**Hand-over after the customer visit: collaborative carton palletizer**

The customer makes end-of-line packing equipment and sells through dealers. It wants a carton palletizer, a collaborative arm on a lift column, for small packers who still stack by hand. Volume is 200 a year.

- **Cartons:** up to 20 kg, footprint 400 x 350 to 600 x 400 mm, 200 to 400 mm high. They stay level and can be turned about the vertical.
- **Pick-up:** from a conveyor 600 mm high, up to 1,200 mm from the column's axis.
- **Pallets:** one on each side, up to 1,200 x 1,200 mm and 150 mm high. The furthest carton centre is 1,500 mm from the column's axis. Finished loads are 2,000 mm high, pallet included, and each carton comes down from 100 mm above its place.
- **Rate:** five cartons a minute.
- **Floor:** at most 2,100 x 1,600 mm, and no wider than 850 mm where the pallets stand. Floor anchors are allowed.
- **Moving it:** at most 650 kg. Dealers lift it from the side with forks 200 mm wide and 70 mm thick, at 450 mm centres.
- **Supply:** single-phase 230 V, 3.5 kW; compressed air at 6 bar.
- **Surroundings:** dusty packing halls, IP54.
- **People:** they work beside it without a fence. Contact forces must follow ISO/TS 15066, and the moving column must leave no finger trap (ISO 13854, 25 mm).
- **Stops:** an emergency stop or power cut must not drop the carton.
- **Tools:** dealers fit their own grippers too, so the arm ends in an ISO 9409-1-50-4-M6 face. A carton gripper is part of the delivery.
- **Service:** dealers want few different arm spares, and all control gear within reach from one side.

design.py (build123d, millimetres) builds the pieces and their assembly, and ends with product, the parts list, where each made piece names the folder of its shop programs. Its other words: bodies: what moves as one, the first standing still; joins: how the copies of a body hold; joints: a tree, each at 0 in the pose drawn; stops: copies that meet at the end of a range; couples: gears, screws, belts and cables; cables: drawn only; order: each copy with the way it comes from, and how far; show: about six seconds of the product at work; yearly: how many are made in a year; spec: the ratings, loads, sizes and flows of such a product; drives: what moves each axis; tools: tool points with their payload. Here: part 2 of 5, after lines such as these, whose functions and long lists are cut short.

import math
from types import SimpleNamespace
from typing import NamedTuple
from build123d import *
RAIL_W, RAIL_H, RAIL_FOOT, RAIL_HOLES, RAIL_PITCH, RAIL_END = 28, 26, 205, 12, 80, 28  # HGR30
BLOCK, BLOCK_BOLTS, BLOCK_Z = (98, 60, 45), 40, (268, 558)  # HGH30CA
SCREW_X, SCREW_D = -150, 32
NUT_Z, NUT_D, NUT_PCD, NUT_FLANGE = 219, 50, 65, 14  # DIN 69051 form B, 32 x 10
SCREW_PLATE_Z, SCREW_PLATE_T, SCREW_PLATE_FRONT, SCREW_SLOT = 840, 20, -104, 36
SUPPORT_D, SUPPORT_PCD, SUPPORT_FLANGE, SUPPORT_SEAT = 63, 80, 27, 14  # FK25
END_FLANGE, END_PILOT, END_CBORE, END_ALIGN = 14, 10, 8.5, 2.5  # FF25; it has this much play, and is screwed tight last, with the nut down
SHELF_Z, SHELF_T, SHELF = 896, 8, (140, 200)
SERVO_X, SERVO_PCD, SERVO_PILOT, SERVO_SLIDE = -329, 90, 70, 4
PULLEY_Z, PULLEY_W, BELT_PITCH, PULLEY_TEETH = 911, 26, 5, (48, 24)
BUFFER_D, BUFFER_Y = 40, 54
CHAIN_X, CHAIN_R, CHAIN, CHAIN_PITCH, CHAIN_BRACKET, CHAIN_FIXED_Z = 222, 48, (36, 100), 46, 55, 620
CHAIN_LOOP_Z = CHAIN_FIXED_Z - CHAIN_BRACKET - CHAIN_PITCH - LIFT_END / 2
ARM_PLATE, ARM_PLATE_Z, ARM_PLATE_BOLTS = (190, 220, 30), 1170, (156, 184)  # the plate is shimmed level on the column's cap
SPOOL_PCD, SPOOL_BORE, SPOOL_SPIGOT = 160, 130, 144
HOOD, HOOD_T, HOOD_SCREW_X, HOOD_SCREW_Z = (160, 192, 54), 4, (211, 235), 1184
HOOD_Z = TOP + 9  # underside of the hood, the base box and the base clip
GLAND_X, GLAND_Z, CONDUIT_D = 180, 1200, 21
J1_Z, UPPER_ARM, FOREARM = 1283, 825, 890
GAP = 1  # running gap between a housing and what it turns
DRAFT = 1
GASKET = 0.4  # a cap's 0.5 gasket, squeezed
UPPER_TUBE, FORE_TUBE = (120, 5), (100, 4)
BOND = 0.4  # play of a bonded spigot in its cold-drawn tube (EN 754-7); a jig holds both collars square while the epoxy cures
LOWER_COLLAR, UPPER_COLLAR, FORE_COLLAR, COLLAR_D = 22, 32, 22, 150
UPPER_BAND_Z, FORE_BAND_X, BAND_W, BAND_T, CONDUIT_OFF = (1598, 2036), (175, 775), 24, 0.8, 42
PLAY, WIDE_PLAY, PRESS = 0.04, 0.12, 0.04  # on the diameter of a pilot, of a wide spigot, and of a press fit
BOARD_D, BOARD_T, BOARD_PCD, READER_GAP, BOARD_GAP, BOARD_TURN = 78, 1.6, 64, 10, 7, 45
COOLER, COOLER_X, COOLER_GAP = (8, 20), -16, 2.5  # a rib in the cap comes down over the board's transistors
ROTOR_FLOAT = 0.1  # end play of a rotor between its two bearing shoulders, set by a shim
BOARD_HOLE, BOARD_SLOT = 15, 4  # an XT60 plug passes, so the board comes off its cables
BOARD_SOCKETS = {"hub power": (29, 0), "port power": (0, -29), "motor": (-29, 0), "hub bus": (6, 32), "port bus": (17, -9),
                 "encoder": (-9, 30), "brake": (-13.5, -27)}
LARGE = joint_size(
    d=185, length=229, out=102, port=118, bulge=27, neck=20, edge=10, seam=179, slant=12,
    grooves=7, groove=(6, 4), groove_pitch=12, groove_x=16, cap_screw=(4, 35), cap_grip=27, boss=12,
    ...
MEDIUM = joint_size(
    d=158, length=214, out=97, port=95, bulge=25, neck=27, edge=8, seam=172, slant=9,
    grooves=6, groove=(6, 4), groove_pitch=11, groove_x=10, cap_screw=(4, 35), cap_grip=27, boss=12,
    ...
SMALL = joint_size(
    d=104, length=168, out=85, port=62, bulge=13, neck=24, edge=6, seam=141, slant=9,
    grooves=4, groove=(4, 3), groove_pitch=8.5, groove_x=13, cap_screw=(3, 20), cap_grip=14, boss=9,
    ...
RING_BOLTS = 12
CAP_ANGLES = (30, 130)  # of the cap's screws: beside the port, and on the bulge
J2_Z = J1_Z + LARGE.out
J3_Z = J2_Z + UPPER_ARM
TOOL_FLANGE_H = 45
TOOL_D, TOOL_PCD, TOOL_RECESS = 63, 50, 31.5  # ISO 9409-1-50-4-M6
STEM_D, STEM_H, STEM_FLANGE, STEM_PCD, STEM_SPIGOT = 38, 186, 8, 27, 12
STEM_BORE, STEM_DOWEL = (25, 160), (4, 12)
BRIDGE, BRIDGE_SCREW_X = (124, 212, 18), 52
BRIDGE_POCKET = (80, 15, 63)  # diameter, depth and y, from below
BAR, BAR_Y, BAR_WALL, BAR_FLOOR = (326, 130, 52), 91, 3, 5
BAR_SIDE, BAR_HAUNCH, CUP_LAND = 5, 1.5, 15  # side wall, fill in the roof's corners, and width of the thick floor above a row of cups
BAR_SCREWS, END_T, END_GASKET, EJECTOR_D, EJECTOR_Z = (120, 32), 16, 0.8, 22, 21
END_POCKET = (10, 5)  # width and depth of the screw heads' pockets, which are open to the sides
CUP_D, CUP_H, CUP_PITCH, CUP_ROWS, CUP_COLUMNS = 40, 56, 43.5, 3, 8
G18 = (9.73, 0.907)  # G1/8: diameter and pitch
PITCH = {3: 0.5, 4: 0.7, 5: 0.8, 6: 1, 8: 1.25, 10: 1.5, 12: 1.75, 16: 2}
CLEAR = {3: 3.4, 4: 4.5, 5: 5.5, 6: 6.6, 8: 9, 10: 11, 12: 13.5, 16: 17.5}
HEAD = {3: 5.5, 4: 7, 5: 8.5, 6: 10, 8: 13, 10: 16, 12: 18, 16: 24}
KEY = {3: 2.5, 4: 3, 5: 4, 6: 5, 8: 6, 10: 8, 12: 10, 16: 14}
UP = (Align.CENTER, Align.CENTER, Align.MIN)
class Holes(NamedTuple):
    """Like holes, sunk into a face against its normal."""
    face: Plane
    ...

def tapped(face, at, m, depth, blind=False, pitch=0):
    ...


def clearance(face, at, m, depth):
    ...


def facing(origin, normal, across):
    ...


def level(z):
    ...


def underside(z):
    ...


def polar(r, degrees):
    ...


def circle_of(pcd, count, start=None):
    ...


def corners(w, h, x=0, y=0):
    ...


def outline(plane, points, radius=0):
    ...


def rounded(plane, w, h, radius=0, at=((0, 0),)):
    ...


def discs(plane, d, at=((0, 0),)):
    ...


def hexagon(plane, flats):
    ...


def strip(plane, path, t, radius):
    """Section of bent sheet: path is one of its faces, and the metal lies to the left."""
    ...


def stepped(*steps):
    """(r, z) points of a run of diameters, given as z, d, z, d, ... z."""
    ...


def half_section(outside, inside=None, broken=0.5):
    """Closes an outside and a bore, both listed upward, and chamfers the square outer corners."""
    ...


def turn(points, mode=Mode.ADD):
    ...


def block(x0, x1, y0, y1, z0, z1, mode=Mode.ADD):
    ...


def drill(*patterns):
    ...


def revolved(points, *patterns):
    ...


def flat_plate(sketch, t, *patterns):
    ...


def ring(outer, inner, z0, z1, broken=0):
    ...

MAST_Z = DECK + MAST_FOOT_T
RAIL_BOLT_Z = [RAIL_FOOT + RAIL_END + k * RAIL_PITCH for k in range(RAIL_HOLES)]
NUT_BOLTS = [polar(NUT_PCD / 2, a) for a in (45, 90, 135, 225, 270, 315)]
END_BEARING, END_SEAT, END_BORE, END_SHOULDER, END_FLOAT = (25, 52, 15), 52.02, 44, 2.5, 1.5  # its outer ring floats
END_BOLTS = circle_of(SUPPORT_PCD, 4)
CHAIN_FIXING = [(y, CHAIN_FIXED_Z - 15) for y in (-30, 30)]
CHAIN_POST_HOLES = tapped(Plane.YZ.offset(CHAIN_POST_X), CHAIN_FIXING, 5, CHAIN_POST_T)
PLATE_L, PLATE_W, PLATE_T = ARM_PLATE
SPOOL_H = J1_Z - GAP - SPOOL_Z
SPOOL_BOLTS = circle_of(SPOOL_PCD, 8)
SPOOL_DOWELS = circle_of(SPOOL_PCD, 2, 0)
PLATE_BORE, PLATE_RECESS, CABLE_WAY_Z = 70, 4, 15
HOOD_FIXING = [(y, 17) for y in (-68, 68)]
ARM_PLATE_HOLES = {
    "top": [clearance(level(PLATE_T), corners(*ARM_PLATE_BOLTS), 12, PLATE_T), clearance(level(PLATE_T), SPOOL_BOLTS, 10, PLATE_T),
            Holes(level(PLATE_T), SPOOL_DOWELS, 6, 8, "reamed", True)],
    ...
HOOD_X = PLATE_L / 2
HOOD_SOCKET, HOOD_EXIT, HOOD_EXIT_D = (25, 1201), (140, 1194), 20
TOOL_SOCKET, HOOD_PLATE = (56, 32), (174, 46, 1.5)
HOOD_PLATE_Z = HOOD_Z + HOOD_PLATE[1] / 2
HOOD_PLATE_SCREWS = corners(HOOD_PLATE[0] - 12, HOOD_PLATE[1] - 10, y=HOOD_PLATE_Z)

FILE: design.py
HOOD_THREADS = tapped(Plane.YZ.offset(HOOD_X + HOOD[0]), HOOD_PLATE_SCREWS, 4, HOOD_T)


def make_arm_plate():
    with BuildPart() as plate:
        extrude(rounded(Plane.XY, PLATE_L, PLATE_W, 4), PLATE_T)
        turn([(0, 0), *stepped(0, PLATE_BORE, PLATE_T - PLATE_RECESS, SPOOL_SPIGOT, PLATE_T - 0.5), (SPOOL_SPIGOT / 2 + 0.5, PLATE_T), (0, PLATE_T)], Mode.SUBTRACT)
        drill(*(h for side in ARM_PLATE_HOLES.values() for h in side))
    return plate.part


def drive_pins(j):
    """Two pins carry a joint's torque beside its screws, from the circular spline through the flange into the link"""
    return circle_of(j.inner_pcd, 2, 0)


def stack_pin_hole(j, face, depth):
    """One pin clocks bearing ring, flexspline, motor case and housing before their screws go in"""
    return Holes(face, [(j.outer_pcd / 2, 0)], j.pin[0] + 0.1, depth)


def output_holes(j, face):
    """What a joint's output is screwed and pinned to"""
    thread = j.inner_bolt - j.inner_seat - GAP + 2 * PITCH[j.bolt]
    return [tapped(face, circle_of(j.inner_pcd, RING_BOLTS), j.bolt, thread, True),
            Holes(face, drive_pins(j), j.dowel[0], j.dowel[1] / 2, "reamed", True)]


SPOOL_SECTION = half_section(stepped(-3, SPOOL_SPIGOT - WIDE_PLAY, 0, LARGE.neck_d, SPOOL_H),
                             stepped(-3, SPOOL_BORE, SPOOL_H - LARGE.port_t, LARGE.pilot, SPOOL_H))
SPOOL_HOLES = {"top": output_holes(LARGE, level(SPOOL_H)),
               "under": [tapped(underside(0), SPOOL_BOLTS, 10, 19, True), Holes(underside(0), SPOOL_DOWELS, 6.02, 9, "reamed", True)]}


def make_base_spool():
    return revolved(SPOOL_SECTION, *SPOOL_HOLES["top"], *SPOOL_HOLES["under"])


CARRIER = (40, 12, HOOD[1] / 2 - HOOD_T - CHAIN[1] / 2)
CARRIER_X, CARRIER_SCREWS = sum(HOOD_SCREW_X) / 2, [(s * (HOOD_SCREW_X[1] - HOOD_SCREW_X[0]) / 2, 0) for s in (-1, 1)]
CARRIER_HOLES = [tapped(face, CARRIER_SCREWS, 5, 14, True) for face in (underside(0), level(CARRIER[2]))]


def make_chain_carrier():
    """Between the hood's wall and the chain's end bracket"""
    return flat_plate(rounded(Plane.XY, *CARRIER[:2]), CARRIER[2], *CARRIER_HOLES)


def make_chain_hood():
    """Carries the moving end of the energy chain, the conduit's gland and the tool socket."""
    (length, w, h), t = HOOD, HOOD_T
    x0, x1, z0, z1 = HOOD_X, HOOD_X + length, HOOD_Z, HOOD_Z + h
    with BuildPart() as hood:
        extrude(strip(Plane.XZ, [(x1, z0), (x1, z1), (x0, z1), (x0, z0)], t, t), w / 2 - 2 * t - 1, both=True)
        extrude(strip(Plane.YZ.offset(x0 + 2 * t + 1), [(w / 2, z0), (w / 2, z1), (-w / 2, z1), (-w / 2, z0)], t, t), length - 4 * t - 2)
        right, left = Plane.XZ.offset(w / 2), Plane.XZ.offset(t - w / 2)
        drill(*(clearance(face, [(x, HOOD_SCREW_Z) for x in HOOD_SCREW_X], 5, t) for face in (right, left)),
              Holes(right, [(GLAND_X, GLAND_Z)], 25.5, t), Holes(left, [HOOD_EXIT], HOOD_EXIT_D, t),
              Holes(Plane.YZ.offset(x1), [HOOD_SOCKET], 20.5, t), Holes(Plane.YZ.offset(x1), [(y, ARM_PLATE_Z + z) for y, z in HOOD_FIXING], 11, t),
              clearance(Plane.YZ.offset(x0 + t), [(y, ARM_PLATE_Z + z) for y, z in HOOD_FIXING], 6, t), HOOD_THREADS)
    return hood.part


def make_hood_plate():
    """Frames the tool socket, and covers the holes through which the hood's own screws are driven."""
    w, h, t = HOOD_PLATE
    with BuildPart() as plate:
        extrude(rounded(Plane.XY, w, h, 2, [(0, HOOD_PLATE_Z)]), t)
        extrude(rounded(Plane.XY, *(size + 1 for size in TOOL_SOCKET), 3.5, [HOOD_SOCKET]), t, mode=Mode.SUBTRACT)
        drill(clearance(level(t), HOOD_PLATE_SCREWS, 4, t))
    return plate.part


# ================================================================ joint housings
# A housing's z is its joint's axis, from the output face to the cap; its port points to +x.
def seam_plane(j, lift=0):
    a = math.radians(j.slant)
    return facing((0, 0, j.seam), (-math.sin(a), 0, math.cos(a)), (math.cos(a), 0, math.sin(a))).offset(lift)


def seam_z(j, x):
    return j.seam + x * math.tan(math.radians(j.slant))


def port_face(j, back=0):
    return facing((j.port - back, 0, j.out), (1, 0, 0), (0, 0, 1))


def oval(j, z, inset=0):
    with BuildSketch(level(z)) as sketch:
        with Locations((-j.bulge / 2, 0)):
            SlotOverall(j.d + j.bulge - 2 * inset, j.d - 2 * inset)
    return sketch.sketch


def cap_screws(j):
    r = j.d / 2 - j.boss / 2 - 2
    (x0, y0), (x1, y1) = (polar(r, a) for a in CAP_ANGLES)
    return [(x0, y0), (x0, -y0), (x1 - j.bulge, y1), (x1 - j.bulge, -y1)]


def cap_holes(j):
    """Counterbores and holes of the cap, and the housing's threads under them."""
    m, length = j.cap_screw
    found = {"seat": [], "through": [], "thread": []}
    for pair in (cap_screws(j)[:2], cap_screws(j)[2:]):
        z = seam_z(j, pair[0][0])
        found["seat"].append(Holes(level(j.length), pair, HEAD[m] + 1, j.length - z - j.cap_grip, "flat", True))
        found["through"].append(clearance(underside(z - 1), pair, m, j.cap_grip + 1))
        found["thread"].append(tapped(level(z + 1), pair, m, length - j.cap_grip + 2.5, True))
    return found


def housing_holes(j):
    collar = [tapped(port_face(j), circle_of(j.outer_pcd, RING_BOLTS), j.bolt, 2 * j.bolt + 2, True)] * (j is not SMALL)
    return {"port": output_holes(j, port_face(j)) + collar,
            "shoulder": [clearance(underside(j.shoulder_z), circle_of(j.outer_pcd, RING_BOLTS), j.bolt, j.shoulder_t),
                         stack_pin_hole(j, underside(j.shoulder_z), j.shoulder_t)]}


def waist_z(j):
    """Just under the seam's lowest place; the cap's draft starts here."""
    return round(seam_z(j, -j.d / 2 - j.bulge) - 3)


def skin(j):
    """Housing and cap as one body: barrel with its bulge, neck and port."""
    with BuildPart() as body:
        extrude(oval(j, j.neck), waist_z(j) - j.neck)
        extrude(oval(j, waist_z(j)), j.length - waist_z(j), taper=DRAFT)
        fillet(body.edges().group_by(Axis.Z)[-1], j.edge)
        low = body.faces().sort_by(Axis.Z)[0]
        chamfer(low.edges(), j.bulge + 3, 5, reference=low)
        fillet(body.edges().filter_by_position(Axis.Z, j.neck + 4.9, j.neck + 5.1), j.edge)
        Cylinder(j.neck_d / 2, j.out, align=UP)
        extrude(discs(port_face(j), j.port_d), -j.port)
    return body.part


def port_blend(j):
    """The cast fillet round the root of the port."""
    with BuildPart() as tee:
        Cylinder(j.neck_d / 2, j.length, align=UP, rotation=(0, 0, 180))
        extrude(discs(port_face(j), j.port_d), -j.port)
        fillet(tee.edges().filter_by(GeomType.BSPLINE), j.edge + 2)
        block(0, j.port, -j.d, j.d, 0, j.length, Mode.INTERSECT)
    return tee.part


def housing_room(j):
    """The cored room: behind the shoulder, in the port, and in the pockets beside the gear."""
    floor, inner = j.head_z + 1.5, j.port_d - 2 * j.wall
    with BuildPart() as port:
        extrude(discs(port_face(j, j.port_t), inner), j.port_t - j.port)
        Cylinder(j.neck_d / 2, floor, align=UP, mode=Mode.SUBTRACT)
        block(0, j.port, -0.25 * j.d, 0.25 * j.d, 0, floor, Mode.SUBTRACT)
    with BuildPart() as room:
        extrude(oval(j, j.neck + j.wall + 5, j.wall), floor - j.neck - j.wall - 5)
        Cylinder(j.neck_d / 2, floor, align=UP, mode=Mode.SUBTRACT)
        block(-j.d, 0, -0.3 * j.d - j.bulge / 2, 0.3 * j.d + j.bulge / 2, 0, floor, Mode.INTERSECT)
        extrude(oval(j, floor, j.wall), j.length + 30 - floor)
        add(port.part)
        for x, y in cap_screws(j):
            extrude(discs(level(seam_z(j, x) - 16), j.boss, [(x, y)]), j.length, mode=Mode.SUBTRACT)
    return room.part


def spot_face_d(j):
    return j.outer_pcd + HEAD[j.bolt] + 1.5


def lead_notch(j, z):
    """Cored in the shoulder, which passes over the motor's leads as the housing goes on"""
    inner, outer = j.case_d / 2 - 8, j.ring_d / 2 - 1
    return rounded(level(z), outer - inner, j.notch, 3, [(-(inner + outer) / 2, 0)])


def housing(j):
    bore = [(0, 0), (j.ring_d / 2 + 1, 0), *stepped(1, j.ring_d, j.shoulder_z, j.case_d + 2, j.head_z, spot_face_d(j), j.head_z + 6), (0, j.head_z + 6)]
    body, blend, room, holes = skin(j), port_blend(j), housing_room(j), housing_holes(j)
    with BuildPart() as piece:
        add(body)
        add(blend)
        split(bisect_by=seam_plane(j), keep=Keep.BOTTOM)
        add(room, mode=Mode.SUBTRACT)
        turn(bore, Mode.SUBTRACT)
        extrude(lead_notch(j, j.shoulder_z - 1), j.shoulder_t + 2, mode=Mode.SUBTRACT)
        drill(Holes(port_face(j), [(0, 0)], j.pilot, j.port_t + 3, sink=j.pilot + 1))
        drill(*holes["port"], *holes["shoulder"], *cap_holes(j)["thread"])
    return piece.part


def cooler_face(j, lift):
    """Over the half bridges of the drive board."""
    return facing((*polar(COOLER_X, BOARD_TURN), j.board_z + BOARD_T + lift), (0, 0, 1), (*polar(1, BOARD_TURN), 0))


def ceiling_z(j):
    return j.length - j.groove[1] - 4


def cooler(j):
    """Hangs from the cap's ceiling, and carries the bridges' heat from a gap pad to the ribs outside"""
    tip = cooler_face(j, COOLER_GAP)
    height = ceiling_z(j) - tip.origin.Z
    with BuildPart() as rib:
        extrude(rounded(tip, *COOLER, 2), height + 1, taper=-1.5)
        extrude(rounded(tip.offset(height), COOLER[0] + 10, COOLER[1] + 10), 2)
        fillet(rib.faces().filter_by(Axis.Z).sort_by(Axis.Z)[1].inner_wires()[0].edges(), 2.5)
    return rib.part


def cap_room(j):
    with BuildPart() as room:
        extrude(oval(j, waist_z(j), j.wall), ceiling_z(j) - waist_z(j), taper=DRAFT)
        fillet(room.edges().group_by(Axis.Z)[-1], 3)
        extrude(discs(Plane.XY, j.boss, cap_screws(j)), j.length, mode=Mode.SUBTRACT)
    return room.part


def groove_x(j):
    return [j.groove_x + (k - (j.grooves - 1) / 2) * j.groove_pitch for k in range(j.grooves)]


def cap(j):
    body, room, rib, holes = skin(j), cap_room(j), cooler(j), cap_holes(j)
    with BuildPart() as piece:
        add(body)
        split(bisect_by=seam_plane(j, GASKET), keep=Keep.TOP)
        add(room, mode=Mode.SUBTRACT)
        add(rib)
        extrude(rounded(level(j.length), j.groove[0], j.d, at=[(x, 0) for x in groove_x(j)]), -j.groove[1], mode=Mode.SUBTRACT)
        drill(*holes["seat"], *holes["through"])
    return piece.part


def cap_gasket(j):
    """0.5 thick, flat on the slanted seam"""
    stretch = 1 / math.cos(math.radians(j.slant))
    screws, inner = [(x * stretch, y) for x, y in cap_screws(j)], j.d - 2 * j.wall
    with BuildPart() as gasket:
        with BuildSketch():
            with Locations((-j.bulge * stretch / 2, 0)):
                SlotOverall((j.d + j.bulge) * stretch - 1.6, j.d - 1.6)
                SlotOverall((inner + j.bulge) * stretch, inner, mode=Mode.SUBTRACT)
            with Locations(*screws):
                Circle(j.boss / 2)
                Circle(CLEAR[j.cap_screw[0]] / 2, mode=Mode.SUBTRACT)
        extrude(amount=0.5)
    return gasket.part


# ================================================================ inside a joint
def flange_section(j):
    z = j.spline_z
    return half_section(stepped(-GAP - 4, j.pilot - PLAY, -GAP, j.ring_d - 1, z + 1.5),
                        stepped(-GAP - 4, j.journal, z, j.spline_d, z + 1.5))


def seal_groove(j):
    """Root diameter, and the levels of its two walls."""
    return j.ring_d - 6, 2, 5


def flange_holes(j):
    return [clearance(level(j.spline_z), circle_of(j.inner_pcd, RING_BOLTS), j.bolt, j.flange_t),
            Holes(level(j.spline_z), drive_pins(j), j.pin[0] + 0.02, j.flange_t, "reamed")]


def output_flange(j):
    root, z0, z1 = seal_groove(j)
    with BuildPart() as flange:
        turn(flange_section(j))
        turn([(root / 2, z0), (j.d, z0), (j.d, z1), (root / 2, z1)], Mode.SUBTRACT)
        drill(*flange_holes(j))
    return flange.part


def steady_z(j):
    """A thin bearing in the rotor shaft's end centres the output shaft right under its encoder ring."""
    return j.encoder_z + 5 - j.steady[2]


def output_shaft_section(j):
    d, bore = j.tube
    z0, z1 = -GAP - 4, j.encoder_z + 8.5
    return half_section(stepped(z0, j.journal - PLAY, j.spline_z, d, steady_z(j) - 2, j.journal + 2, steady_z(j), j.journal + 0.01, z1), stepped(z0, bore, z1), 0.3)


def output_shaft(j):
    """The hollow shaft: cable passage, and seat of the output encoder."""
    return revolved(output_shaft_section(j))


def rotor_shaft_section(j, stock=0):
    """With stock on the seats that are ground."""
    z0, z1, g = j.spline_z + 1, j.encoder_z + 5, 2 * stock
    return half_section(stepped(z0, j.nose + g, j.roller_z, j.seal[0] + g, j.shoulder_z - j.bearing_w, j.seat + 0.01 + g, j.shoulder_z,
                                j.rotor_seat, j.shoulder_z + 2, j.rotor_seat + 4, j.stack_z, j.rotor_seat - 0.04, rear_bearing_z(j),
                                j.seat + 0.01 + g, j.brake_z + 1, j.seal[0] + g, j.encoder_z + 1, j.nose + g, z1),
                        stepped(z0, j.bore, steady_z(j) - 1, j.steady[1], z1), 0.4)


def rotor_shaft(j):
    return revolved(rotor_shaft_section(j))


def rear_bearing_z(j):
    return j.plate_z + 4 - j.bearing_w


def seal_z(j):
    return j.shoulder_z - j.bearing_w - 2 - j.seal[2]


def case_section(j):
    z0, seat = seal_z(j), j.shoulder_z - j.bearing_w
    return half_section(stepped(z0, j.bearing_d + 8, j.case_z - 1.5, j.split - PLAY, j.case_z, j.ring_d - WIDE_PLAY, j.shoulder_z, j.case_d, j.plate_z),
                        stepped(z0, j.seal[1], seat - 2, j.seal[1] - 3, seat - 1, j.bearing_d - 3, seat, j.bearing_d, j.shoulder_z,
                                j.stator_d - 3, j.stack_z, j.stator_d, j.plate_z), 0.3)


def lead_z(j):
    return j.plate_z - 4 - j.lead_hole / 2


def case_holes(j):
    return {"flange": [clearance(underside(j.case_z), circle_of(j.outer_pcd, RING_BOLTS), j.bolt, j.case_t), stack_pin_hole(j, underside(j.case_z), j.case_t)],
            "rear": [tapped(level(j.plate_z), circle_of(j.case_pcd, 4), j.case_screw, 10, True)],
            "lead": [Holes(facing((-j.case_d / 2, 0, lead_z(j)), (-1, 0, 0), (0, 1, 0)), [(0, 0)], j.lead_hole, (j.case_d - j.stator_d) / 2 + 1)]}


def motor_case(j):
    return revolved(case_section(j), *(h for side in case_holes(j).values() for h in side))


def bearing_plate_section(j):
    z0, z1 = rear_bearing_z(j), j.brake_z
    boss = [z0, j.bearing_d + 8] * (z0 < j.plate_z - 3)
    return half_section(stepped(*boss, j.plate_z - 3, j.stator_d - PLAY, j.plate_z, j.case_d, z1),
                        stepped(z0, j.bearing_d, z1 - 2.5, j.bearing_d - 5, z1))


def bearing_plate_holes(j):
    return clearance(level(j.brake_z), circle_of(j.case_pcd, 4), j.case_screw, j.brake_z - j.plate_z)


def bearing_plate(j):
    return revolved(bearing_plate_section(j), bearing_plate_holes(j))


BOARD_SCREWS = circle_of(BOARD_PCD, 4, 0)
MOTOR_SOCKET_PEGS = [(BOARD_SOCKETS["motor"][0] + 3.2, s * 10.9) for s in (-1, 1)]  # Molex Mega-Fit, 2 x 3


def make_drive_board():
    with BuildPart() as board:
        with BuildSketch():
            Circle(BOARD_D / 2)
            SlotCenterToCenter(BOARD_SLOT, BOARD_HOLE, rotation=90, mode=Mode.SUBTRACT)
        extrude(amount=BOARD_T)
        drill(Holes(level(BOARD_T), circle_of(BOARD_PCD, 4, BOARD_TURN), 3.2, BOARD_T), Holes(level(BOARD_T), MOTOR_SOCKET_PEGS, 3, BOARD_T))
    return board.part


def make_large_housing():
    return housing(LARGE)


def make_medium_housing():
    return housing(MEDIUM)


def make_small_housing():
    return housing(SMALL)


def make_large_cap():
    return cap(LARGE)


def make_medium_cap():
    return cap(MEDIUM)


def make_small_cap():
    return cap(SMALL)


def make_large_cap_gasket():
    return cap_gasket(LARGE)


def make_medium_cap_gasket():
    return cap_gasket(MEDIUM)


def make_small_cap_gasket():
    return cap_gasket(SMALL)


def make_large_output_flange():
    return output_flange(LARGE)


def make_medium_output_flange():
    return output_flange(MEDIUM)


def make_small_output_flange():
    return output_flange(SMALL)


def make_large_output_shaft():
    return output_shaft(LARGE)


def make_medium_output_shaft():
    return output_shaft(MEDIUM)


def make_small_output_shaft():
    return output_shaft(SMALL)


def make_large_rotor_shaft():
    return rotor_shaft(LARGE)


def make_medium_rotor_shaft():
    return rotor_shaft(MEDIUM)


def make_small_rotor_shaft():
    return rotor_shaft(SMALL)


def make_large_motor_case():
    return motor_case(LARGE)


def make_medium_motor_case():
    return motor_case(MEDIUM)


def make_small_motor_case():
    return motor_case(SMALL)


def make_large_bearing_plate():
    return bearing_plate(LARGE)


def make_medium_bearing_plate():
    return bearing_plate(MEDIUM)


def make_small_bearing_plate():
    return bearing_plate(SMALL)


# ================================================================ tubes and collars
# A collar's z runs from the housing's face into the tube. Its spigot is bonded, and screwed under a conduit band.
UPPER_TUBE_Z = (J2_Z + LARGE.port + LOWER_COLLAR, J3_Z - MEDIUM.port - UPPER_COLLAR)
FORE_TUBE_X = (MEDIUM.out + FORE_COLLAR, FOREARM - SMALL.port)
LOWER_BAND, UPPER_BAND = UPPER_BAND_Z[0] - J2_Z - LARGE.port, J3_Z - MEDIUM.port - UPPER_BAND_Z[1]
ELBOW_BAND, WRIST_BAND = FORE_BAND_X[0] - MEDIUM.out, FORE_TUBE_X[1] - FORE_BAND_X[1]
UPPER_SPIGOT, FORE_SPIGOT = (d - 2 * wall - BOND for d, wall in (UPPER_TUBE, FORE_TUBE))
SPIGOT_WALL, SPIGOT_END, TUBE_SCREW_SUNK, WRIST_FLOOR = 6, 12, 0.4, 9.5


def round_about(d, z):
    """Four faces round a tube, at one level."""
    return [facing((*polar(d / 2, a), z), (*polar(1, a), 0), (0, 0, 1)) for a in range(0, 360, 90)]


def spigot_holes(d, z):
    return [tapped(face, [(0, 0)], 5, SPIGOT_WALL + 0.5) for face in round_about(d, z)]


def tube_holes(tube, levels):
    return [Holes(face, [(0, 0)], CLEAR[5], tube[1] + 0.5, "sunk", sink=11.2 + 2 * TUBE_SCREW_SUNK) for z in levels for face in round_about(tube[0], z)]


def collar_holes(j, seat, top, band):
    bolts = circle_of(j.outer_pcd, RING_BOLTS)
    return {"face": [clearance(underside(0), bolts, j.bolt, seat), Holes(underside(0), [(j.inner_pcd / 2, 0)], j.dowel[0] + 0.02, j.dowel[1] / 2 + 0.5, "reamed", True)],
            "seat": [Holes(level(top), bolts, HEAD[j.bolt] + 1, top - seat, "flat", True)], "spigot": spigot_holes(UPPER_SPIGOT, band)}


def upper_collar_section(j, flange, floor, band):
    bore = round(UPPER_SPIGOT - 2 * SPIGOT_WALL)
    return half_section([*stepped(-4, j.pilot - PLAY, 0), *flange, *stepped(flange[-1][1], UPPER_SPIGOT, band + SPIGOT_END)],
                        stepped(-4, j.pilot - 14, floor, bore, band + SPIGOT_END))

LOWER_COLLAR_SECTION = upper_collar_section(LARGE, [*stepped(0, LARGE.port_d, 6), *stepped(17, UPPER_TUBE[0] + 4, LOWER_COLLAR)], 10, LOWER_BAND)
UPPER_COLLAR_SECTION = upper_collar_section(MEDIUM, [*stepped(0, COLLAR_D, 14), (COLLAR_D / 2 - 5, 15), *stepped(30, UPPER_TUBE[0] + 1, UPPER_COLLAR)], 12, UPPER_BAND)
LOWER_COLLAR_HOLES = collar_holes(LARGE, 5, 12, LOWER_BAND)
UPPER_COLLAR_HOLES = collar_holes(MEDIUM, 10, 28, UPPER_BAND)
# The elbow collar plugs the empty gear seat of the elbow housing, and is screwed from under the cap.
ELBOW_COLLAR_SECTION = half_section(
    [*stepped(-MEDIUM.shoulder_z, MEDIUM.ring_d - WIDE_PLAY, 0.5, COLLAR_D + 2, 6), *stepped(20, FORE_TUBE[0] + 4, FORE_COLLAR, FORE_SPIGOT, ELBOW_BAND + SPIGOT_END)],
    stepped(-MEDIUM.shoulder_z, 120, 0, round(FORE_SPIGOT - 2 * SPIGOT_WALL), ELBOW_BAND + SPIGOT_END))
ELBOW_COLLAR_HOLES = {"face": [tapped(underside(-MEDIUM.shoulder_z), circle_of(MEDIUM.outer_pcd, RING_BOLTS), 5, 13, True)],
                      "spigot": spigot_holes(FORE_SPIGOT, ELBOW_BAND)}
WRIST_SPIGOT_SECTION = half_section(stepped(-4, SMALL.pilot - PLAY, 0, FORE_SPIGOT, WRIST_BAND + SPIGOT_END),
                                    stepped(-4, 30, WRIST_FLOOR, round(FORE_SPIGOT - 2 * SPIGOT_WALL), WRIST_BAND + SPIGOT_END))
WRIST_SPIGOT_HOLES = {"face": [clearance(underside(0), circle_of(SMALL.inner_pcd, RING_BOLTS), 3, WRIST_FLOOR),
                               Holes(underside(0), [(SMALL.inner_pcd / 2, 0)], SMALL.dowel[0] + 0.02, WRIST_FLOOR, "reamed")],
                      "spigot": spigot_holes(FORE_SPIGOT, WRIST_BAND)}
UPPER_TUBE_L, FORE_TUBE_L = UPPER_TUBE_Z[1] - UPPER_TUBE_Z[0], FORE_TUBE_X[1] - FORE_TUBE_X[0]
UPPER_TUBE_HOLES = tube_holes(UPPER_TUBE, [z - UPPER_TUBE_Z[0] for z in UPPER_BAND_Z])
FORE_TUBE_HOLES = tube_holes(FORE_TUBE, [x - FORE_TUBE_X[0] for x in FORE_BAND_X])


def all_of(holes):
    return [h for side in holes.values() for h in side]


def make_shoulder_collar():
    return revolved(LOWER_COLLAR_SECTION, *all_of(LOWER_COLLAR_HOLES))


def make_upper_collar():
    return revolved(UPPER_COLLAR_SECTION, *all_of(UPPER_COLLAR_HOLES))


def make_elbow_collar():
    return revolved(ELBOW_COLLAR_SECTION, *all_of(ELBOW_COLLAR_HOLES))


def make_wrist_spigot():
    return revolved(WRIST_SPIGOT_SECTION, *all_of(WRIST_SPIGOT_HOLES))


def arm_tube(tube, length, holes):
    d, wall = tube
    return revolved(half_section(stepped(0, d, length), stepped(0, d - 2 * wall, length), 0), *holes)


def make_upper_arm_tube():
    return arm_tube(UPPER_TUBE, UPPER_TUBE_L, UPPER_TUBE_HOLES)


def make_forearm_tube():
    return arm_tube(FORE_TUBE, FORE_TUBE_L, FORE_TUBE_HOLES)


# ================================================================ tool flange and gripper
TOOL_FLANGE_SECTION = half_section(
    [(TOOL_D / 2, 0), (34, 13), (39, 14), (42, 28), (47, 29), (SMALL.port_d / 2, 41), (SMALL.port_d / 2, TOOL_FLANGE_H)],
    stepped(0, TOOL_RECESS, 6, 20, TOOL_FLANGE_H - 6, SMALL.pilot, TOOL_FLANGE_H))
TOOL_BOLTS = circle_of(TOOL_PCD, 4)
TOOL_FLANGE_HOLES = {"top": output_holes(SMALL, level(TOOL_FLANGE_H)),
                     "under": [tapped(underside(0), TOOL_BOLTS, 6, 14, True), Holes(underside(0), [(-TOOL_PCD / 2, 0)], 6, 8, "reamed", True)]}
STEM_SECTION = half_section(stepped(-4, STEM_SPIGOT - PLAY, 0, STEM_D, STEM_H - STEM_FLANGE, TOOL_D, STEM_H, TOOL_RECESS - PLAY, STEM_H + 4))
STEM_BOLTS, STEM_PIN = circle_of(STEM_PCD, 4), [(STEM_PCD / 2, 0)]
STEM_HOLES = {"top": [clearance(level(STEM_H), TOOL_BOLTS, 6, STEM_FLANGE), Holes(level(STEM_H), [(-TOOL_PCD / 2, 0)], 6.02, STEM_FLANGE, "reamed")],
              "under": [tapped(underside(0), STEM_BOLTS, 6, 16, True), Holes(underside(0), STEM_PIN, STEM_DOWEL[0], STEM_DOWEL[1] / 2, "reamed", True)],
              "bore": [Holes(level(STEM_H + 4), [(0, 0)], *STEM_BORE, blind=True, point=118)]}
BRIDGE_BOLTS = corners(2 * BRIDGE_SCREW_X, 2 * BAR_Y)
BRIDGE_HOLES = {"top": [clearance(level(BRIDGE[2]), BRIDGE_BOLTS + STEM_BOLTS, 6, BRIDGE[2]), Holes(level(BRIDGE[2]), [(0, 0)], STEM_SPIGOT, BRIDGE[2], "reamed"),
                        Holes(level(BRIDGE[2]), STEM_PIN, STEM_DOWEL[0] + 0.02, STEM_DOWEL[1] / 2 + 1, "reamed", True)],
                "under": [Holes(underside(0), STEM_BOLTS, 10.5, 7, "flat", True)]}
BAR_L, BAR_W, BAR_H = BAR
END_SCREWS = corners(*BAR_SCREWS, y=BAR_H / 2)
CUPS = [((a - (CUP_COLUMNS - 1) / 2) * CUP_PITCH, (b - (CUP_ROWS - 1) / 2) * CUP_PITCH) for a in range(CUP_COLUMNS) for b in range(CUP_ROWS)]
BAR_ENDS = [facing((s * BAR_L / 2, 0, 0), (s, 0, 0), (0, s, 0)) for s in (-1, 1)]
BAR_HOLES = {"cups": [tapped(underside(0), CUPS, G18[0], BAR_FLOOR, pitch=G18[1])], "ends": [tapped(face, END_SCREWS, 5, 16, True) for face in BAR_ENDS]}
SLOT_NUT_H = 6.5
T_SLOT = (6.5, 13, 3, 13)  # mouth, width, lip, depth: for M6 slot nuts
END_HOLES = [clearance(level(END_T), END_SCREWS, 5, END_T)]
EJECTOR_SCREWS = [(s * 18, EJECTOR_Z) for s in (-1, 1)]
EJECTOR_SEAT = (24, 10.5)  # the bore is stepped, so that no O-ring passes the air hole's edge
AIR_PORT = facing((0, BAR_H, END_T / 2), (0, 1, 0), (1, 0, 0))
SENSE_AT = (30, 40)  # where the vacuum switch's passage opens into the bar
EJECTOR_HOLES = {"face": [Holes(level(END_T), [(0, EJECTOR_Z)], EJECTOR_D, END_T, "reamed")],
                 "inner": [tapped(underside(0), [(x, -y) for x, y in EJECTOR_SCREWS], 4, 9, True),
                           Holes(underside(0), [(0, -EJECTOR_Z)], *EJECTOR_SEAT, "reamed", True, sink=EJECTOR_SEAT[0] + 1, point=118),
                           Holes(underside(0), [(SENSE_AT[0], -SENSE_AT[1])], 3, END_T / 2 + 1, blind=True)],
                 "air": [tapped(AIR_PORT, [(0, 0)], G18[0], 9, True, G18[1]), Holes(AIR_PORT, [(0, 0)], 5, BAR_H - EJECTOR_Z - EJECTOR_D / 2 + 2),
                         tapped(AIR_PORT, [(SENSE_AT[0], 0)], 5, BAR_H - SENSE_AT[1] - 1, True)]}


def make_tool_flange():
    return revolved(TOOL_FLANGE_SECTION, *all_of(TOOL_FLANGE_HOLES))


def make_stem():
    return revolved(STEM_SECTION, *all_of(STEM_HOLES))


def make_bridge_plate():
    d, deep, y = BRIDGE_POCKET
    with BuildPart() as bridge:
        extrude(rounded(Plane.XY, *BRIDGE[:2], 6), BRIDGE[2])
        extrude(discs(Plane.XY, d, [(0, -y), (0, y)]), deep, mode=Mode.SUBTRACT)
        drill(*all_of(BRIDGE_HOLES))
    return bridge.part


def mirrored(half):
    return half + [(-x, y) for x, y in half[::-1]]


def bar_section():
    """Outside and vacuum chamber of the extrusion: a groove in each side, a slot on top, and a screw port in each corner."""
    w, h, t = BAR_W / 2, BAR_H, BAR_WALL
    mouth, slot, lip, deep = T_SLOT[0] / 2, T_SLOT[1] / 2, T_SLOT[2], T_SLOT[3]
    port_y, low, high = BAR_SCREWS[0] / 2 - 5, (h - BAR_SCREWS[1]) / 2 + 5, (h + BAR_SCREWS[1]) / 2 - 5
    outside = [(w - 2, 0), (w, 2), (w, h / 2 + 1), (w - 1.5, h / 2 + 1), (w - 1.5, h / 2 + 4), (w, h / 2 + 4), (w, h - 2), (w - 2, h),
               (mouth, h), (mouth, h - lip), (slot, h - lip), (slot, h - deep)]
    land, ramp, c = CUP_LAND / 2, BAR_FLOOR - t, BAR_HAUNCH
    floor = [(land, BAR_FLOOR), (land + ramp, t), (CUP_PITCH - land - ramp, t), (CUP_PITCH - land, BAR_FLOOR), (port_y, BAR_FLOOR)]
    side = [(port_y, low), (w - BAR_SIDE, low), (w - BAR_SIDE, high), (port_y, high)]
    roof = [(port_y, h - t - c), (port_y - c, h - t), (slot + t + c, h - t), (slot + t, h - t - c), (slot + t, h - deep - t)]
    return mirrored(outside), mirrored(floor + side + roof)


def make_vacuum_bar():
    outside, chamber = bar_section()
    with BuildPart() as bar:
        extrude(outline(Plane.YZ, outside), BAR_L / 2, both=True)
        extrude(outline(Plane.YZ, chamber), BAR_L / 2, both=True, mode=Mode.SUBTRACT)
        drill(*all_of(BAR_HOLES))
    return bar.part


def end_outline():
    return rounded(Plane.XY, BAR_W, BAR_H, 3, [(0, BAR_H / 2)])


def bar_end(*holes):
    w, deep = END_POCKET
    with BuildPart() as plate:
        extrude(end_outline(), END_T)
        with BuildSketch(level(END_T)):
            with Locations(*((x + math.copysign(w / 2, x), y) for x, y in END_SCREWS)):
                SlotCenterToCenter(w, w)
        extrude(amount=-deep, mode=Mode.SUBTRACT)
        drill(*END_HOLES, *holes)
    return plate.part


def make_end_plate():
    return bar_end()


def make_ejector_plate():
    return bar_end(*all_of(EJECTOR_HOLES))


def make_bar_gasket():
    """1 thick, squeezed to 0.8"""
    with BuildPart() as gasket:
        extrude(end_outline(), 1)
        extrude(outline(Plane.XY, bar_section()[1]), 1, mode=Mode.SUBTRACT)
        drill(clearance(level(1), END_SCREWS, 5, 1))
    return gasket.part


# ================================================================ bought: fasteners
def cap_screw(m, length):
    with BuildPart() as screw:
        turn([(0, -length), (m * 0.38, -length), (m / 2, 0.12 * m - length), (m / 2, 0), (HEAD[m] / 2, 0), (HEAD[m] / 2, 0.9 * m), (HEAD[m] * 0.45, m), (0, m)])
        extrude(hexagon(level(m), KEY[m]), -0.55 * m, mode=Mode.SUBTRACT)
    return screw.part


def button_screw(m, length):
    r, h = {4: 3.8, 5: 4.75, 6: 5.25}[m], 0.55 * m
    with BuildPart() as screw:
        turn([(0, -length), (m * 0.38, -length), (m / 2, 0.12 * m - length), (m / 2, 0), (r, 0), (r, 0.15 * h), (0.9 * r, 0.4 * h), (0.7 * r, 0.75 * h), (0.42 * r, h), (0, h)])
        extrude(hexagon(level(h), KEY[m - 1]), -0.6 * h, mode=Mode.SUBTRACT)
    return screw.part


def sunk_screw(m, length):
    with BuildPart() as screw:
        turn([(0, -length), (m * 0.4, -length), (m / 2, 0.1 * m - length), (m / 2, -0.62 * m), (1.12 * m, 0), (0, 0)])
        extrude(hexagon(Plane.XY, KEY[m - 1]), -0.4 * m, mode=Mode.SUBTRACT)
    return screw.part


def set_screw(m, length):
    with BuildPart() as screw:
        turn([(0, -length), (m * 0.38, -length), (m / 2, 0.12 * m - length), (m / 2, 0), (0, 0)])
        extrude(hexagon(Plane.XY, m / 2), -0.45 * m, mode=Mode.SUBTRACT)
    return screw.part


def nut(m, flats, h):
    with BuildPart() as piece:
        extrude(hexagon(Plane.XY, flats), h)
        Cylinder(m / 2, h, align=UP, mode=Mode.SUBTRACT)
    return piece.part


def lock_nut(m):
    flats, h, collar = {4: (7, 3.2, 5), 6: (10, 5.2, 7)}[m]
    with BuildPart() as piece:
        extrude(hexagon(Plane.XY, flats), h)
        Cylinder(0.47 * flats, collar, align=UP)
        Cylinder(m / 2, collar, align=UP, mode=Mode.SUBTRACT)
    return piece.part


def weld_stud():
    return revolved(half_section(stepped(0, 13, 1, 6, 12), broken=0))


def dowel(d, length):
    return revolved(half_section(stepped(0, d, length), broken=d / 10))


def standoff(length, stud):
    with BuildPart() as piece:
        extrude(hexagon(Plane.XY, 5), length)
        extrude(discs(Plane.XY, 3), -stud)
        extrude(discs(level(length), 3), -6, mode=Mode.SUBTRACT)
    return piece.part


def slot_nut():
    with BuildPart() as piece:
        block(-9, 9, -6.2, 6.2, -SLOT_NUT_H, 0)
        drill(tapped(Plane.XY, [(0, 0)], 6, SLOT_NUT_H))
    return piece.part


# ================================================================ bought: parts of a joint
def circular_spline(j):
    section = half_section(stepped(j.spline_z, j.spline_d - PLAY, j.roller_z, j.pitch_d + 4 - PLAY, j.roller_z + 2), stepped(j.spline_z, j.pitch_d + 0.1, j.roller_z + 2))
    return revolved(section, clearance(level(j.roller_z), circle_of(j.inner_pcd, RING_BOLTS), j.bolt, j.spline_w),
                    Holes(level(j.roller_z), drive_pins(j), j.pin[0] + 0.02, j.spline_w, "reamed"))


def flexspline(j):
    r, z = j.pitch_d / 2 - 0.05, j.hat_z
    section = [(r - 0.8, j.spline_z + 1), (r, j.spline_z + 1), (r, z), ((j.ring_d - PLAY) / 2, z), ((j.ring_d - PLAY) / 2, j.case_z),
               (j.split / 2, j.case_z), (j.split / 2, z + 0.8), (r - 0.8, z + 0.8)]
    return revolved(section, clearance(level(j.case_z), circle_of(j.outer_pcd, RING_BOLTS), j.bolt, j.hat_t), stack_pin_hole(j, level(j.case_z), j.hat_t))


def wave_generator(j):
    """Cam and flexible bearing, drawn round"""
    z0, z1, r0, r1 = j.spline_z + 1, j.roller_z, (j.nose - PRESS) / 2, j.pitch_d / 2 - 0.9
    web = (r0 + 4, r1 - j.pitch_d / 8)
    return revolved([(r0, z0), (r1, z0), (r1, z1), (web[1], z1), (web[1], z0 + 4), (web[0], z0 + 4), (web[0], z1), (r0, z1)])


def raceway(j, r):
    z, v = j.roller_z + j.roller_w * 0.3, j.roller_w * 0.1
    return [(r, z - v), (r + v, z), (r, z + v)]


def roller_inner_ring(j):
    r, bolts, top = j.split / 2 - 0.05, circle_of(j.inner_pcd, RING_BOLTS), j.hat_z - 1
    section = [(j.pitch_d / 2 + 2, j.roller_z), (r, j.roller_z), *raceway(j, r), (r, top), (j.pitch_d / 2 + 2, top)]
    return revolved(section, clearance(level(top), bolts, j.bolt, j.roller_w), Holes(level(top), bolts, HEAD[j.bolt] + 0.5, top - j.inner_seat, "flat", True))


def roller_holes(j):
    return tapped(level(j.hat_z), circle_of(j.outer_pcd, RING_BOLTS), j.bolt, j.outer_bolt - (j.head_z - j.hat_z) + 2 * PITCH[j.bolt], True)


def roller_outer_ring(j):
    r, outer = j.split / 2, (j.ring_d - PLAY) / 2
    return revolved([(r, j.roller_z), (outer, j.roller_z), (outer, j.hat_z), (r, j.hat_z), *raceway(j, r)[::-1]], roller_holes(j),
                    Holes(level(j.hat_z), [(j.outer_pcd / 2, 0)], j.pin[0], j.dowel[1] / 2, "reamed", True))


def output_seal(j):
    root, z0, z1 = seal_groove(j)
    r0, r1 = root / 2, j.ring_d / 2 + 0.35
    return revolved([(r0, z0 + 0.1), (r1 - 1.4, z0 + 0.1), (r1, z0 + 1), (r1, z0 + 1.6), (r1 - 1.4, z1 - 0.1), (r0, z1 - 0.1)])


def felt_ring(j):
    """Keeps the gear's grease out of the rotor shaft's bore; the shaft's nose squeezes it from 1.4 to 1."""
    return ring(j.nose, j.tube[0], j.spline_z, j.spline_z + 1.4)


def shaft_seal(j):
    r0, r1, h = j.seal[0] / 2 - 0.25, j.seal[1] / 2 + 0.12, j.seal[2]
    return revolved([(r0, 1), (r0 + 1.5, 0.5), (r0 + 1.5, h - 1.5), (r1 - 1.5, h - 1.5), (r1 - 1.5, 0), (r1, 0), (r1, h), (r0 + 0.6, h), (r0, 2)])


def race(bore, outer, width, play=0):
    r, z, v = round(bore + 0.32 * (outer - bore) + 0.6 * (bore > 30), 1) / 2 + play, width / 2, 1
    return [(r, 0), (r, z - v), (r + v, z), (r, z + v), (r, width)]


def inner_ring(bore, outer, width):
    return revolved([(bore / 2, 0), *race(bore, outer, width), (bore / 2, width)])


def outer_ring(bore, outer, width):
    return revolved([(outer / 2, 0), *race(bore, outer, width, 0.05), (outer / 2, width)])


def shim_t(j):
    return j.brake_z - 2.5 - rear_bearing_z(j) - j.bearing_w - ROTOR_FLOAT


def bearing_shim(j):
    """The gear's thrust, up to 430 N, goes through the rear bearing and this shim into the plate, or through the front bearing into the case."""
    return ring(j.bearing_d - 0.2, j.bearing_d - 6, 0, shim_t(j))


def shaft_bush(j):
    """Grips the taped cable bundle in the hollow shaft's mouth, and turns with the output."""
    return ring(j.tube[1] + 0.3, j.bundle, -GAP - 4, 6)


def board_bush(j):
    """Grips the bundle in the drive board's slot: the cables twist between the two bushes, and not at their plugs."""
    with BuildPart() as bush:
        for z, t, lip in ((-1.2, 1.2, 2.4), (0, BOARD_T, 0), (BOARD_T, 1.2, 2.4)):
            with BuildSketch(level(z)):
                SlotCenterToCenter(BOARD_SLOT, BOARD_HOLE + lip, rotation=90)
                Circle(j.bundle / 2, mode=Mode.SUBTRACT)
            extrude(amount=t)
    return bush.part


def gap_pad():
    """Moulds itself round the transistors, and is drawn 0.2 into the cap's rib"""
    return flat_plate(rounded(Plane.XY, *COOLER), COOLER_GAP + 0.2)


WRIST_FUSE, WRIST_FUSE_Z = (20, 44, 18), 125
FUSE_TERMINALS = {(side, pole): (4 * pole, 13 * side) for side in (-1, 1) for pole in (-1, 1)}


def wrist_fuse():
    """On the wall of the empty elbow housing, under its cap."""
    w, length, h = WRIST_FUSE
    return flat_plate(rounded(Plane.XY, w, length, 3), h, Holes(level(h), list(FUSE_TERMINALS.values()), 4, 4, "flat", True))


def stator(j):
    z0, z1 = j.stack_z, j.stack_z + j.stack
    coils, bore = j.stator_d - 6, j.rotor_d + 1
    return revolved(half_section(stepped(z0 - j.turns, coils, z0, j.stator_d - 0.06, z1, coils, z1 + j.turns - 1),
                                 stepped(z0 - j.turns, bore + 8, z0, bore, z1, bore + 8, z1 + j.turns - 1), 0))


def lead_bush(j):
    return ring(j.lead_hole + 0.3, j.lead_hole - 2, (j.stator_d - j.case_d) / 2, -0.3)


def rotor(j):
    return ring(j.rotor_d, j.rotor_seat, j.stack_z, j.stack_z + j.stack)


def standoff_z(j):
    """The standoffs stand on the brake's coil, or on its flange where the coil is small."""
    return j.encoder_z if j.brake_d > BOARD_PCD else j.brake_z + 4


def brake_holes(j):
    return tapped(level(standoff_z(j)), BOARD_SCREWS, 3, 5 if j.brake_d > BOARD_PCD else 4)


def brake(j):
    z = j.brake_z
    section = half_section(stepped(z, j.case_d, z + 4, j.brake_d, j.encoder_z), stepped(z, j.seal[0] + 9, z + 4, j.brake_d - 8, z + 8, j.seal[0] + 9, j.encoder_z), 0)
    return revolved(section, clearance(level(z + 4), circle_of(j.case_pcd, 4), j.case_screw, 4), brake_holes(j))


def brake_disc(j):
    z, hub = j.brake_z, j.seal[0] + 7
    return revolved(half_section(stepped(z + 1, hub, z + 4.1, j.brake_d - 10, z + 7.9, hub, z + 13), stepped(z + 1, j.seal[0] - PRESS, z + 13), 0))


def motor_encoder_ring(j):
    z = j.encoder_z
    return revolved(half_section(stepped(z + 1, j.disc_d, z + 8.5), stepped(z + 1, j.nose + 0.03, z + 5, j.nose + 6, z + 8.5), 0))


def output_encoder_ring(j):
    z = j.encoder_z
    return revolved(half_section(stepped(z + 5, j.journal + 1.6, z + 5.5, j.nose + 4, z + 8.5), stepped(z + 5, j.journal + 0.04, z + 8.5), 0))


def encoder_reader(j):
    with BuildPart() as board:
        extrude(discs(Plane.XY, BOARD_PCD + 7), BOARD_T)
        drill(Holes(level(BOARD_T), BOARD_SCREWS, 3.2, BOARD_T), Holes(level(BOARD_T), [(0, 0)], j.tube[1], BOARD_T))
        extrude(rounded(Plane.XY, 5, 5, at=[polar(j.disc_d / 2 - 3, 45), polar(j.nose / 2 - 1, 225)]), -0.9)  # the two read heads
        extrude(rounded(level(BOARD_T), 5, 10, at=[READER_PLUG]), 3)
    return board.part


READER_PLUG = (-27, 13)

# ================================================================ bought: lift
RAIL_LENGTH_Z = (RAIL_HOLES - 1) * RAIL_PITCH + 2 * RAIL_END
RAIL_SEATS = Holes(Plane.YZ.offset(RAIL_H), [(0, z - RAIL_FOOT) for z in RAIL_BOLT_Z], 14, 12, "flat", True)
BLOCK_THREADS = tapped(Plane.YZ.offset(BLOCK[2]), corners(BLOCK_BOLTS, BLOCK_BOLTS), 8, 10)
SUPPORT_Z = SCREW_PLATE_Z + SCREW_PLATE_T
SUPPORT_FOOT, LOCKNUT_Z, SCREW_FOOT = SUPPORT_Z - 32, SUPPORT_Z + 30, MAST_Z - END_PILOT + END_SHOULDER + END_FLOAT
SERVO_BOLTS, SERVO_FLANGE = circle_of(SERVO_PCD, 4), 12
PULLEY_D = [round(teeth * BELT_PITCH / math.pi - 1.14, 1) for teeth in PULLEY_TEETH]  # HTD 5M tips
PULLEY_BORE = (20, 19)
PULLEY_SET = [tapped(facing((0, d / 2, PULLEY_W / 2), (0, 1, 0), (1, 0, 0)), [(0, 0)], 5, (d - bore) / 2 + 1) for d, bore in zip(PULLEY_D, PULLEY_BORE)]
CHAIN_SIDES = [facing((CARRIER_X, s * CHAIN[1] / 2, HOOD_SCREW_Z), (0, s, 0), (1, 0, 0)) for s in (-1, 1)]


def rail_section(play):
    w, h = RAIL_W / 2 + play, RAIL_H + play
    return [(x, y) for y, x in mirrored([(w, 0), (w, 7), (w - 4, 11), (w - 4, 15), (w, 19), (w, h - 3), (w - 3, h)])]


def rail():
    with BuildPart() as piece:
        extrude(outline(Plane.XY, rail_section(0)), RAIL_LENGTH_Z)
        drill(RAIL_SEATS, clearance(RAIL_SEATS.face, RAIL_SEATS.at, 8, RAIL_H))
    return piece.part


def guide_block():
    length, w, h = BLOCK
    with BuildPart() as piece:
        block(6, h, -w / 2, w / 2, -36, 36)
        block(6, h - 1, 1 - w / 2, w / 2 - 1, -length / 2, length / 2)
        extrude(outline(Plane.XY, rail_section(0.04)), length, both=True, mode=Mode.SUBTRACT)
        drill(BLOCK_THREADS)
    return piece.part


def key(d, z0, z1):
    """A 6 x 6 parallel key (DIN 6885) on the -y side of a shaft."""
    block(-3, 3, -d / 2 - 2.5, 0, z0, z1)


def ball_screw():
    """Its track is left plain"""
    with BuildPart() as screw:
        turn(half_section(stepped(SCREW_FOOT, 25, SCREW_FOOT + END_BEARING[2], SCREW_D, SUPPORT_FOOT, 25, PULLEY_Z, PULLEY_BORE[0] - 0.02, PULLEY_Z + PULLEY_W + 2)))
        key(PULLEY_BORE[0], PULLEY_Z + 2, PULLEY_Z + PULLEY_W - 2)
    return screw.part


def ball_nut():
    with BuildPart() as piece:
        turn(half_section(stepped(-NUT_FLANGE, 80, 0, NUT_D - PLAY, 71), stepped(-NUT_FLANGE, SCREW_D + 0.06, 71)))
        block(-31, 31, -50, 50, -20, 80, Mode.INTERSECT)
        drill(clearance(Plane.XY, NUT_BOLTS, 8, NUT_FLANGE))
    return piece.part


def support_housing():
    with BuildPart() as piece:
        extrude(rounded(Plane.XY, 79, 79, 10), SUPPORT_FLANGE)
        extrude(discs(Plane.XY, SUPPORT_D), -30)
        turn([(0, -30), *stepped(-30, 36.06, -15, 44.06, 15, 36.06, SUPPORT_FLANGE), (0, SUPPORT_FLANGE)], Mode.SUBTRACT)
        top, bolts = level(SUPPORT_FLANGE), circle_of(SUPPORT_PCD, 4)
        drill(clearance(top, bolts, 8, SUPPORT_FLANGE), Holes(top, bolts, 15, SUPPORT_FLANGE - SUPPORT_SEAT, "flat", True))
    return piece.part


def end_support():
    top = level(END_FLANGE)
    with BuildPart() as piece:
        extrude(rounded(Plane.XY, 79, 79, 10), END_FLANGE)
        extrude(discs(Plane.XY, SUPPORT_D), -END_PILOT)
        bore = stepped(-END_PILOT, END_BORE, END_SHOULDER - END_PILOT, END_SEAT, END_FLANGE - 0.5)
        turn([(0, -END_PILOT), *bore, (END_SEAT / 2 + 0.5, END_FLANGE), (0, END_FLANGE)], Mode.SUBTRACT)
        drill(Holes(top, END_BOLTS, 6 + END_ALIGN, END_FLANGE), Holes(top, END_BOLTS, 15, END_CBORE, "flat", True))
    return piece.part


def support_rings():
    return revolved(half_section(stepped(-32, 36, -14.98, 44, 14.98, 36, 30), stepped(-32, 25, 30), 0))


def servo_case():
    with BuildPart() as case:
        extrude(rounded(Plane.XY, 80, 80, 6), -SERVO_FLANGE)
        extrude(rounded(Plane.XY, 80, 80, 16), -150)
        extrude(rounded(Plane.XY, 72, 72, 20), -178)
        extrude(discs(Plane.XY, SERVO_PILOT), 3)
        for z in (-110, -160):
            block(-12, 12, 30, 56, z - 12, z + 12)
        turn([(0, -100), *stepped(-100, 38.06, -10, 20.06, 3), (0, 3)], Mode.SUBTRACT)
        extrude(discs(level(-SERVO_FLANGE), 15, SERVO_BOLTS), -170, mode=Mode.SUBTRACT)
        drill(clearance(Plane.XY, SERVO_BOLTS, 6, SERVO_FLANGE))
    return case.part


def servo_shaft():
    low = PULLEY_Z - SHELF_Z
    with BuildPart() as shaft:
        turn(half_section(stepped(-99.97, 38, -10.03, 20, low, PULLEY_BORE[1] - 0.02, low + PULLEY_W), broken=0))
        key(PULLEY_BORE[1], low + 2, low + PULLEY_W - 2)
    return shaft.part


def pulley(k):
    """Only the servo's pulley has flanges: the belt is laid round it, and slid onto the screw's."""
    d, bore, teeth, flange = PULLEY_D[k], PULLEY_BORE[k], PULLEY_TEETH[k], 2 * k
    with BuildPart() as piece:
        outside = stepped(0, d + 6, flange, d, PULLEY_W - flange, d + 6, PULLEY_W) if flange else stepped(0, d, PULLEY_W)
        turn(half_section(outside, stepped(0, bore, PULLEY_W), 0))
        extrude(discs(level(flange), 3.2, circle_of(d - 1, teeth)), PULLEY_W - 2 * flange, mode=Mode.SUBTRACT)
        block(-3.01, 3.01, -bore / 2 - 2.8, 0, 0, PULLEY_W, Mode.SUBTRACT)
        drill(PULLEY_SET[k])
    return piece.part


def belt():
    """Its teeth are left off"""
    span = SCREW_X - SERVO_X
    lean = math.degrees(math.asin((PULLEY_D[0] - PULLEY_D[1]) / 2 / span))
    with BuildPart() as piece:
        for grow, mode in ((2, Mode.ADD), (0, Mode.SUBTRACT)):
            big, small = (d / 2 + grow for d in PULLEY_D)
            (x0, y0), (x1, y1) = polar(big, 90 + lean), polar(small, 90 + lean)
            with BuildSketch(level(3)):
                with BuildLine():
                    ThreePointArc((x0, -y0), (big, 0), (x0, y0))
                    Line((x0, y0), (x1 - span, y1))
                    ThreePointArc((x1 - span, y1), (-span - small, 0), (x1 - span, -y1))
                    Line((x1 - span, -y1), (x0, -y0))
                make_face()
            extrude(amount=PULLEY_W - 6, mode=mode)
    return piece.part


def buffer(h):
    return revolved(half_section(stepped(-16, 8, 0, BUFFER_D, h), broken=1))


def lift_switch():
    return revolved(half_section(stepped(-60, 12, 0)))


def chain_links(z0, z1, x):
    """A straight run: two side bands, and a pair of lids at each link, which leave no gap for a finger."""
    deep, w = CHAIN
    extrude(rounded(level(z0), deep, 8, at=[(x, s * (w / 2 - 4)) for s in (-1, 1)]), z1 - z0)
    links = [(0, z) for z in range(round(z0) + CHAIN_PITCH // 2, round(z1) - 21, CHAIN_PITCH)]
    for s in (-1, 1):
        extrude(rounded(Plane.YZ.offset(x + s * (deep / 2 - 2) - 2), w - 2, 42, at=links), 4)


def chain_fixed_run():
    """Fixed run and loop of the energy chain, as they hang with the lift down"""
    deep, w = CHAIN
    x = CHAIN_X - 2 * CHAIN_R
    pivot = Axis((CHAIN_X - CHAIN_R, 0, CHAIN_LOOP_Z), (0, -1, 0))
    with BuildPart() as run:
        chain_links(CHAIN_LOOP_Z, CHAIN_FIXED_Z, x)
        revolve(rounded(level(CHAIN_LOOP_Z), deep, 8, at=[(x, s * (w / 2 - 4)) for s in (-1, 1)]), pivot, 180)
        revolve(rounded(level(CHAIN_LOOP_Z), 4, w - 2, at=[(x - deep / 2 + 2, 0)]), pivot, 180)
        block(x - deep / 2, x - deep / 2 + 4, -w / 2, w / 2, CHAIN_FIXED_Z - CHAIN_BRACKET, CHAIN_FIXED_Z)
        block(x + deep / 2 - 4, x + deep / 2, 8 - w / 2, w / 2 - 8, CHAIN_FIXED_Z - 30, CHAIN_FIXED_Z, Mode.SUBTRACT)
        drill(clearance(CHAIN_POST_HOLES.face.offset(4), CHAIN_FIXING, 5, 4))
    return run.part


def chain_moving_run():
    with BuildPart() as run:
        chain_links(CHAIN_LOOP_Z + 0.1, HOOD_SCREW_Z - 6, CHAIN_X)
        for side in CHAIN_SIDES:
            extrude(rounded(side, 44, 20, 3), -8)
            drill(clearance(side, CARRIER_SCREWS, 5, 8))
    return run.part


# ================================================================ bought: panel parts
# Each has its panel's face at z = 0, and its threaded neck below.
def panel_part(m, neck, head, body=(), bore=0):
    """head: (r, z) points above the panel; body: diameter and length behind the neck."""
    behind = stepped(-neck - body[1], body[0], -neck) if body else []
    outside = [*behind, *stepped(-neck, m, 0), *head]
    return revolved(half_section(outside, bore and stepped(outside[0][1], bore, outside[-1][1]), 0))


def push_button():
    return panel_part(22, 18, [(14.5, 0), (14.5, 3), (13, 6), (11, 6), (11, 7.5)], (19, 26))


def stop_button():
    return panel_part(22, 18, [(14.5, 0), (14.5, 8), (9, 8), (9, 18), (20, 18), (20, 24), (16, 29), (8, 31)], (19, 30))


def key_switch():
    with BuildPart() as switch:
        add(panel_part(22, 18, [(14.5, 0), (14.5, 4), (11, 11)], (19, 26)))
        block(-4, 4, -1, 1, 11, 22)
        extrude(discs(Plane.XZ, 20, [(0, 29)]), 1, both=True)
    return switch.part


def lamp_base():
    return panel_part(22, 14, [(23, 0), (23, 22)])


def lamp_dome():
    with BuildPart() as dome:
        Sphere(23)
        split(bisect_by=Plane.XY)
    return dome.part


def isolator_plate():
    with BuildPart() as plate:
        extrude(rounded(Plane.XY, 64, 64, 4), 8)
        extrude(discs(Plane.XY, 22), -12)
        turn([(0, 2), *stepped(2, 14, 5, 8, 8), (0, 8)], Mode.SUBTRACT)
    return plate.part


def isolator_knob():
    with BuildPart() as knob:
        turn([(0, 2), *stepped(2, 14, 5, 8, 8, 50, 22), (23, 24), (0, 24)])
        extrude(rounded(level(24), 54, 13, 5), 20)
    return knob.part


def isolator_switch():
    """Screws onto the operator's neck from behind the wall"""
    with BuildPart() as switch:
        block(-26, 26, -30, 30, -56, 0)
        extrude(discs(Plane.XY, 22), -11, mode=Mode.SUBTRACT)
    return switch.part


def bulkhead():
    return panel_part(16, 14, [(10, 0), (10, 6), (8, 6), (8, 26), (10.5, 26), (10.5, 44), (8, 44), (8, 48)], bore=10)


def socket():
    return panel_part(12, 12, [(8.5, 0), (8.5, 3), (7, 3), (7, 9)], bore=4)

def conveyor_socket():
    return panel_part(20, 12, [(13.5, 0), (13.5, 5), (11, 5), (11, 16), (13, 16), (13, 24), (10, 26), (10, 42), (11.5, 42), (11.5, 48)], bore=8)


def tool_socket():
    with BuildPart() as piece:
        extrude(rounded(Plane.XY, *TOOL_SOCKET, 3), 5)
        extrude(discs(Plane.XY, 20), -10)
    return piece.part


def grommet(hole, t):
    return revolved(half_section(stepped(-t - 1.5, hole + 1.4, -t, hole, 0, hole + 3, 1.5), stepped(-t - 1.5, hole - 5.5, 1.5), 0))


def conduit_elbow():
    with BuildPart() as elbow:
        turn(half_section(stepped(-11, 25, 0, 34, 6, 31, 10), broken=0))
        revolve(discs(level(10), 31), Axis((-20, 0, 10), (0, -1, 0)), 90)
        extrude(discs(facing((-20, 0, 30), (-1, 0, 0), (0, 1, 0)), 34), 28)
        extrude(discs(level(10), 19), -21, mode=Mode.SUBTRACT)
        revolve(discs(level(10), 19), Axis((-20, 0, 10), (0, -1, 0)), 90, mode=Mode.SUBTRACT)
        extrude(discs(facing((-20, 0, 30), (-1, 0, 0), (0, 1, 0)), CONDUIT_D + 0.4), 28, mode=Mode.SUBTRACT)
    return elbow.part
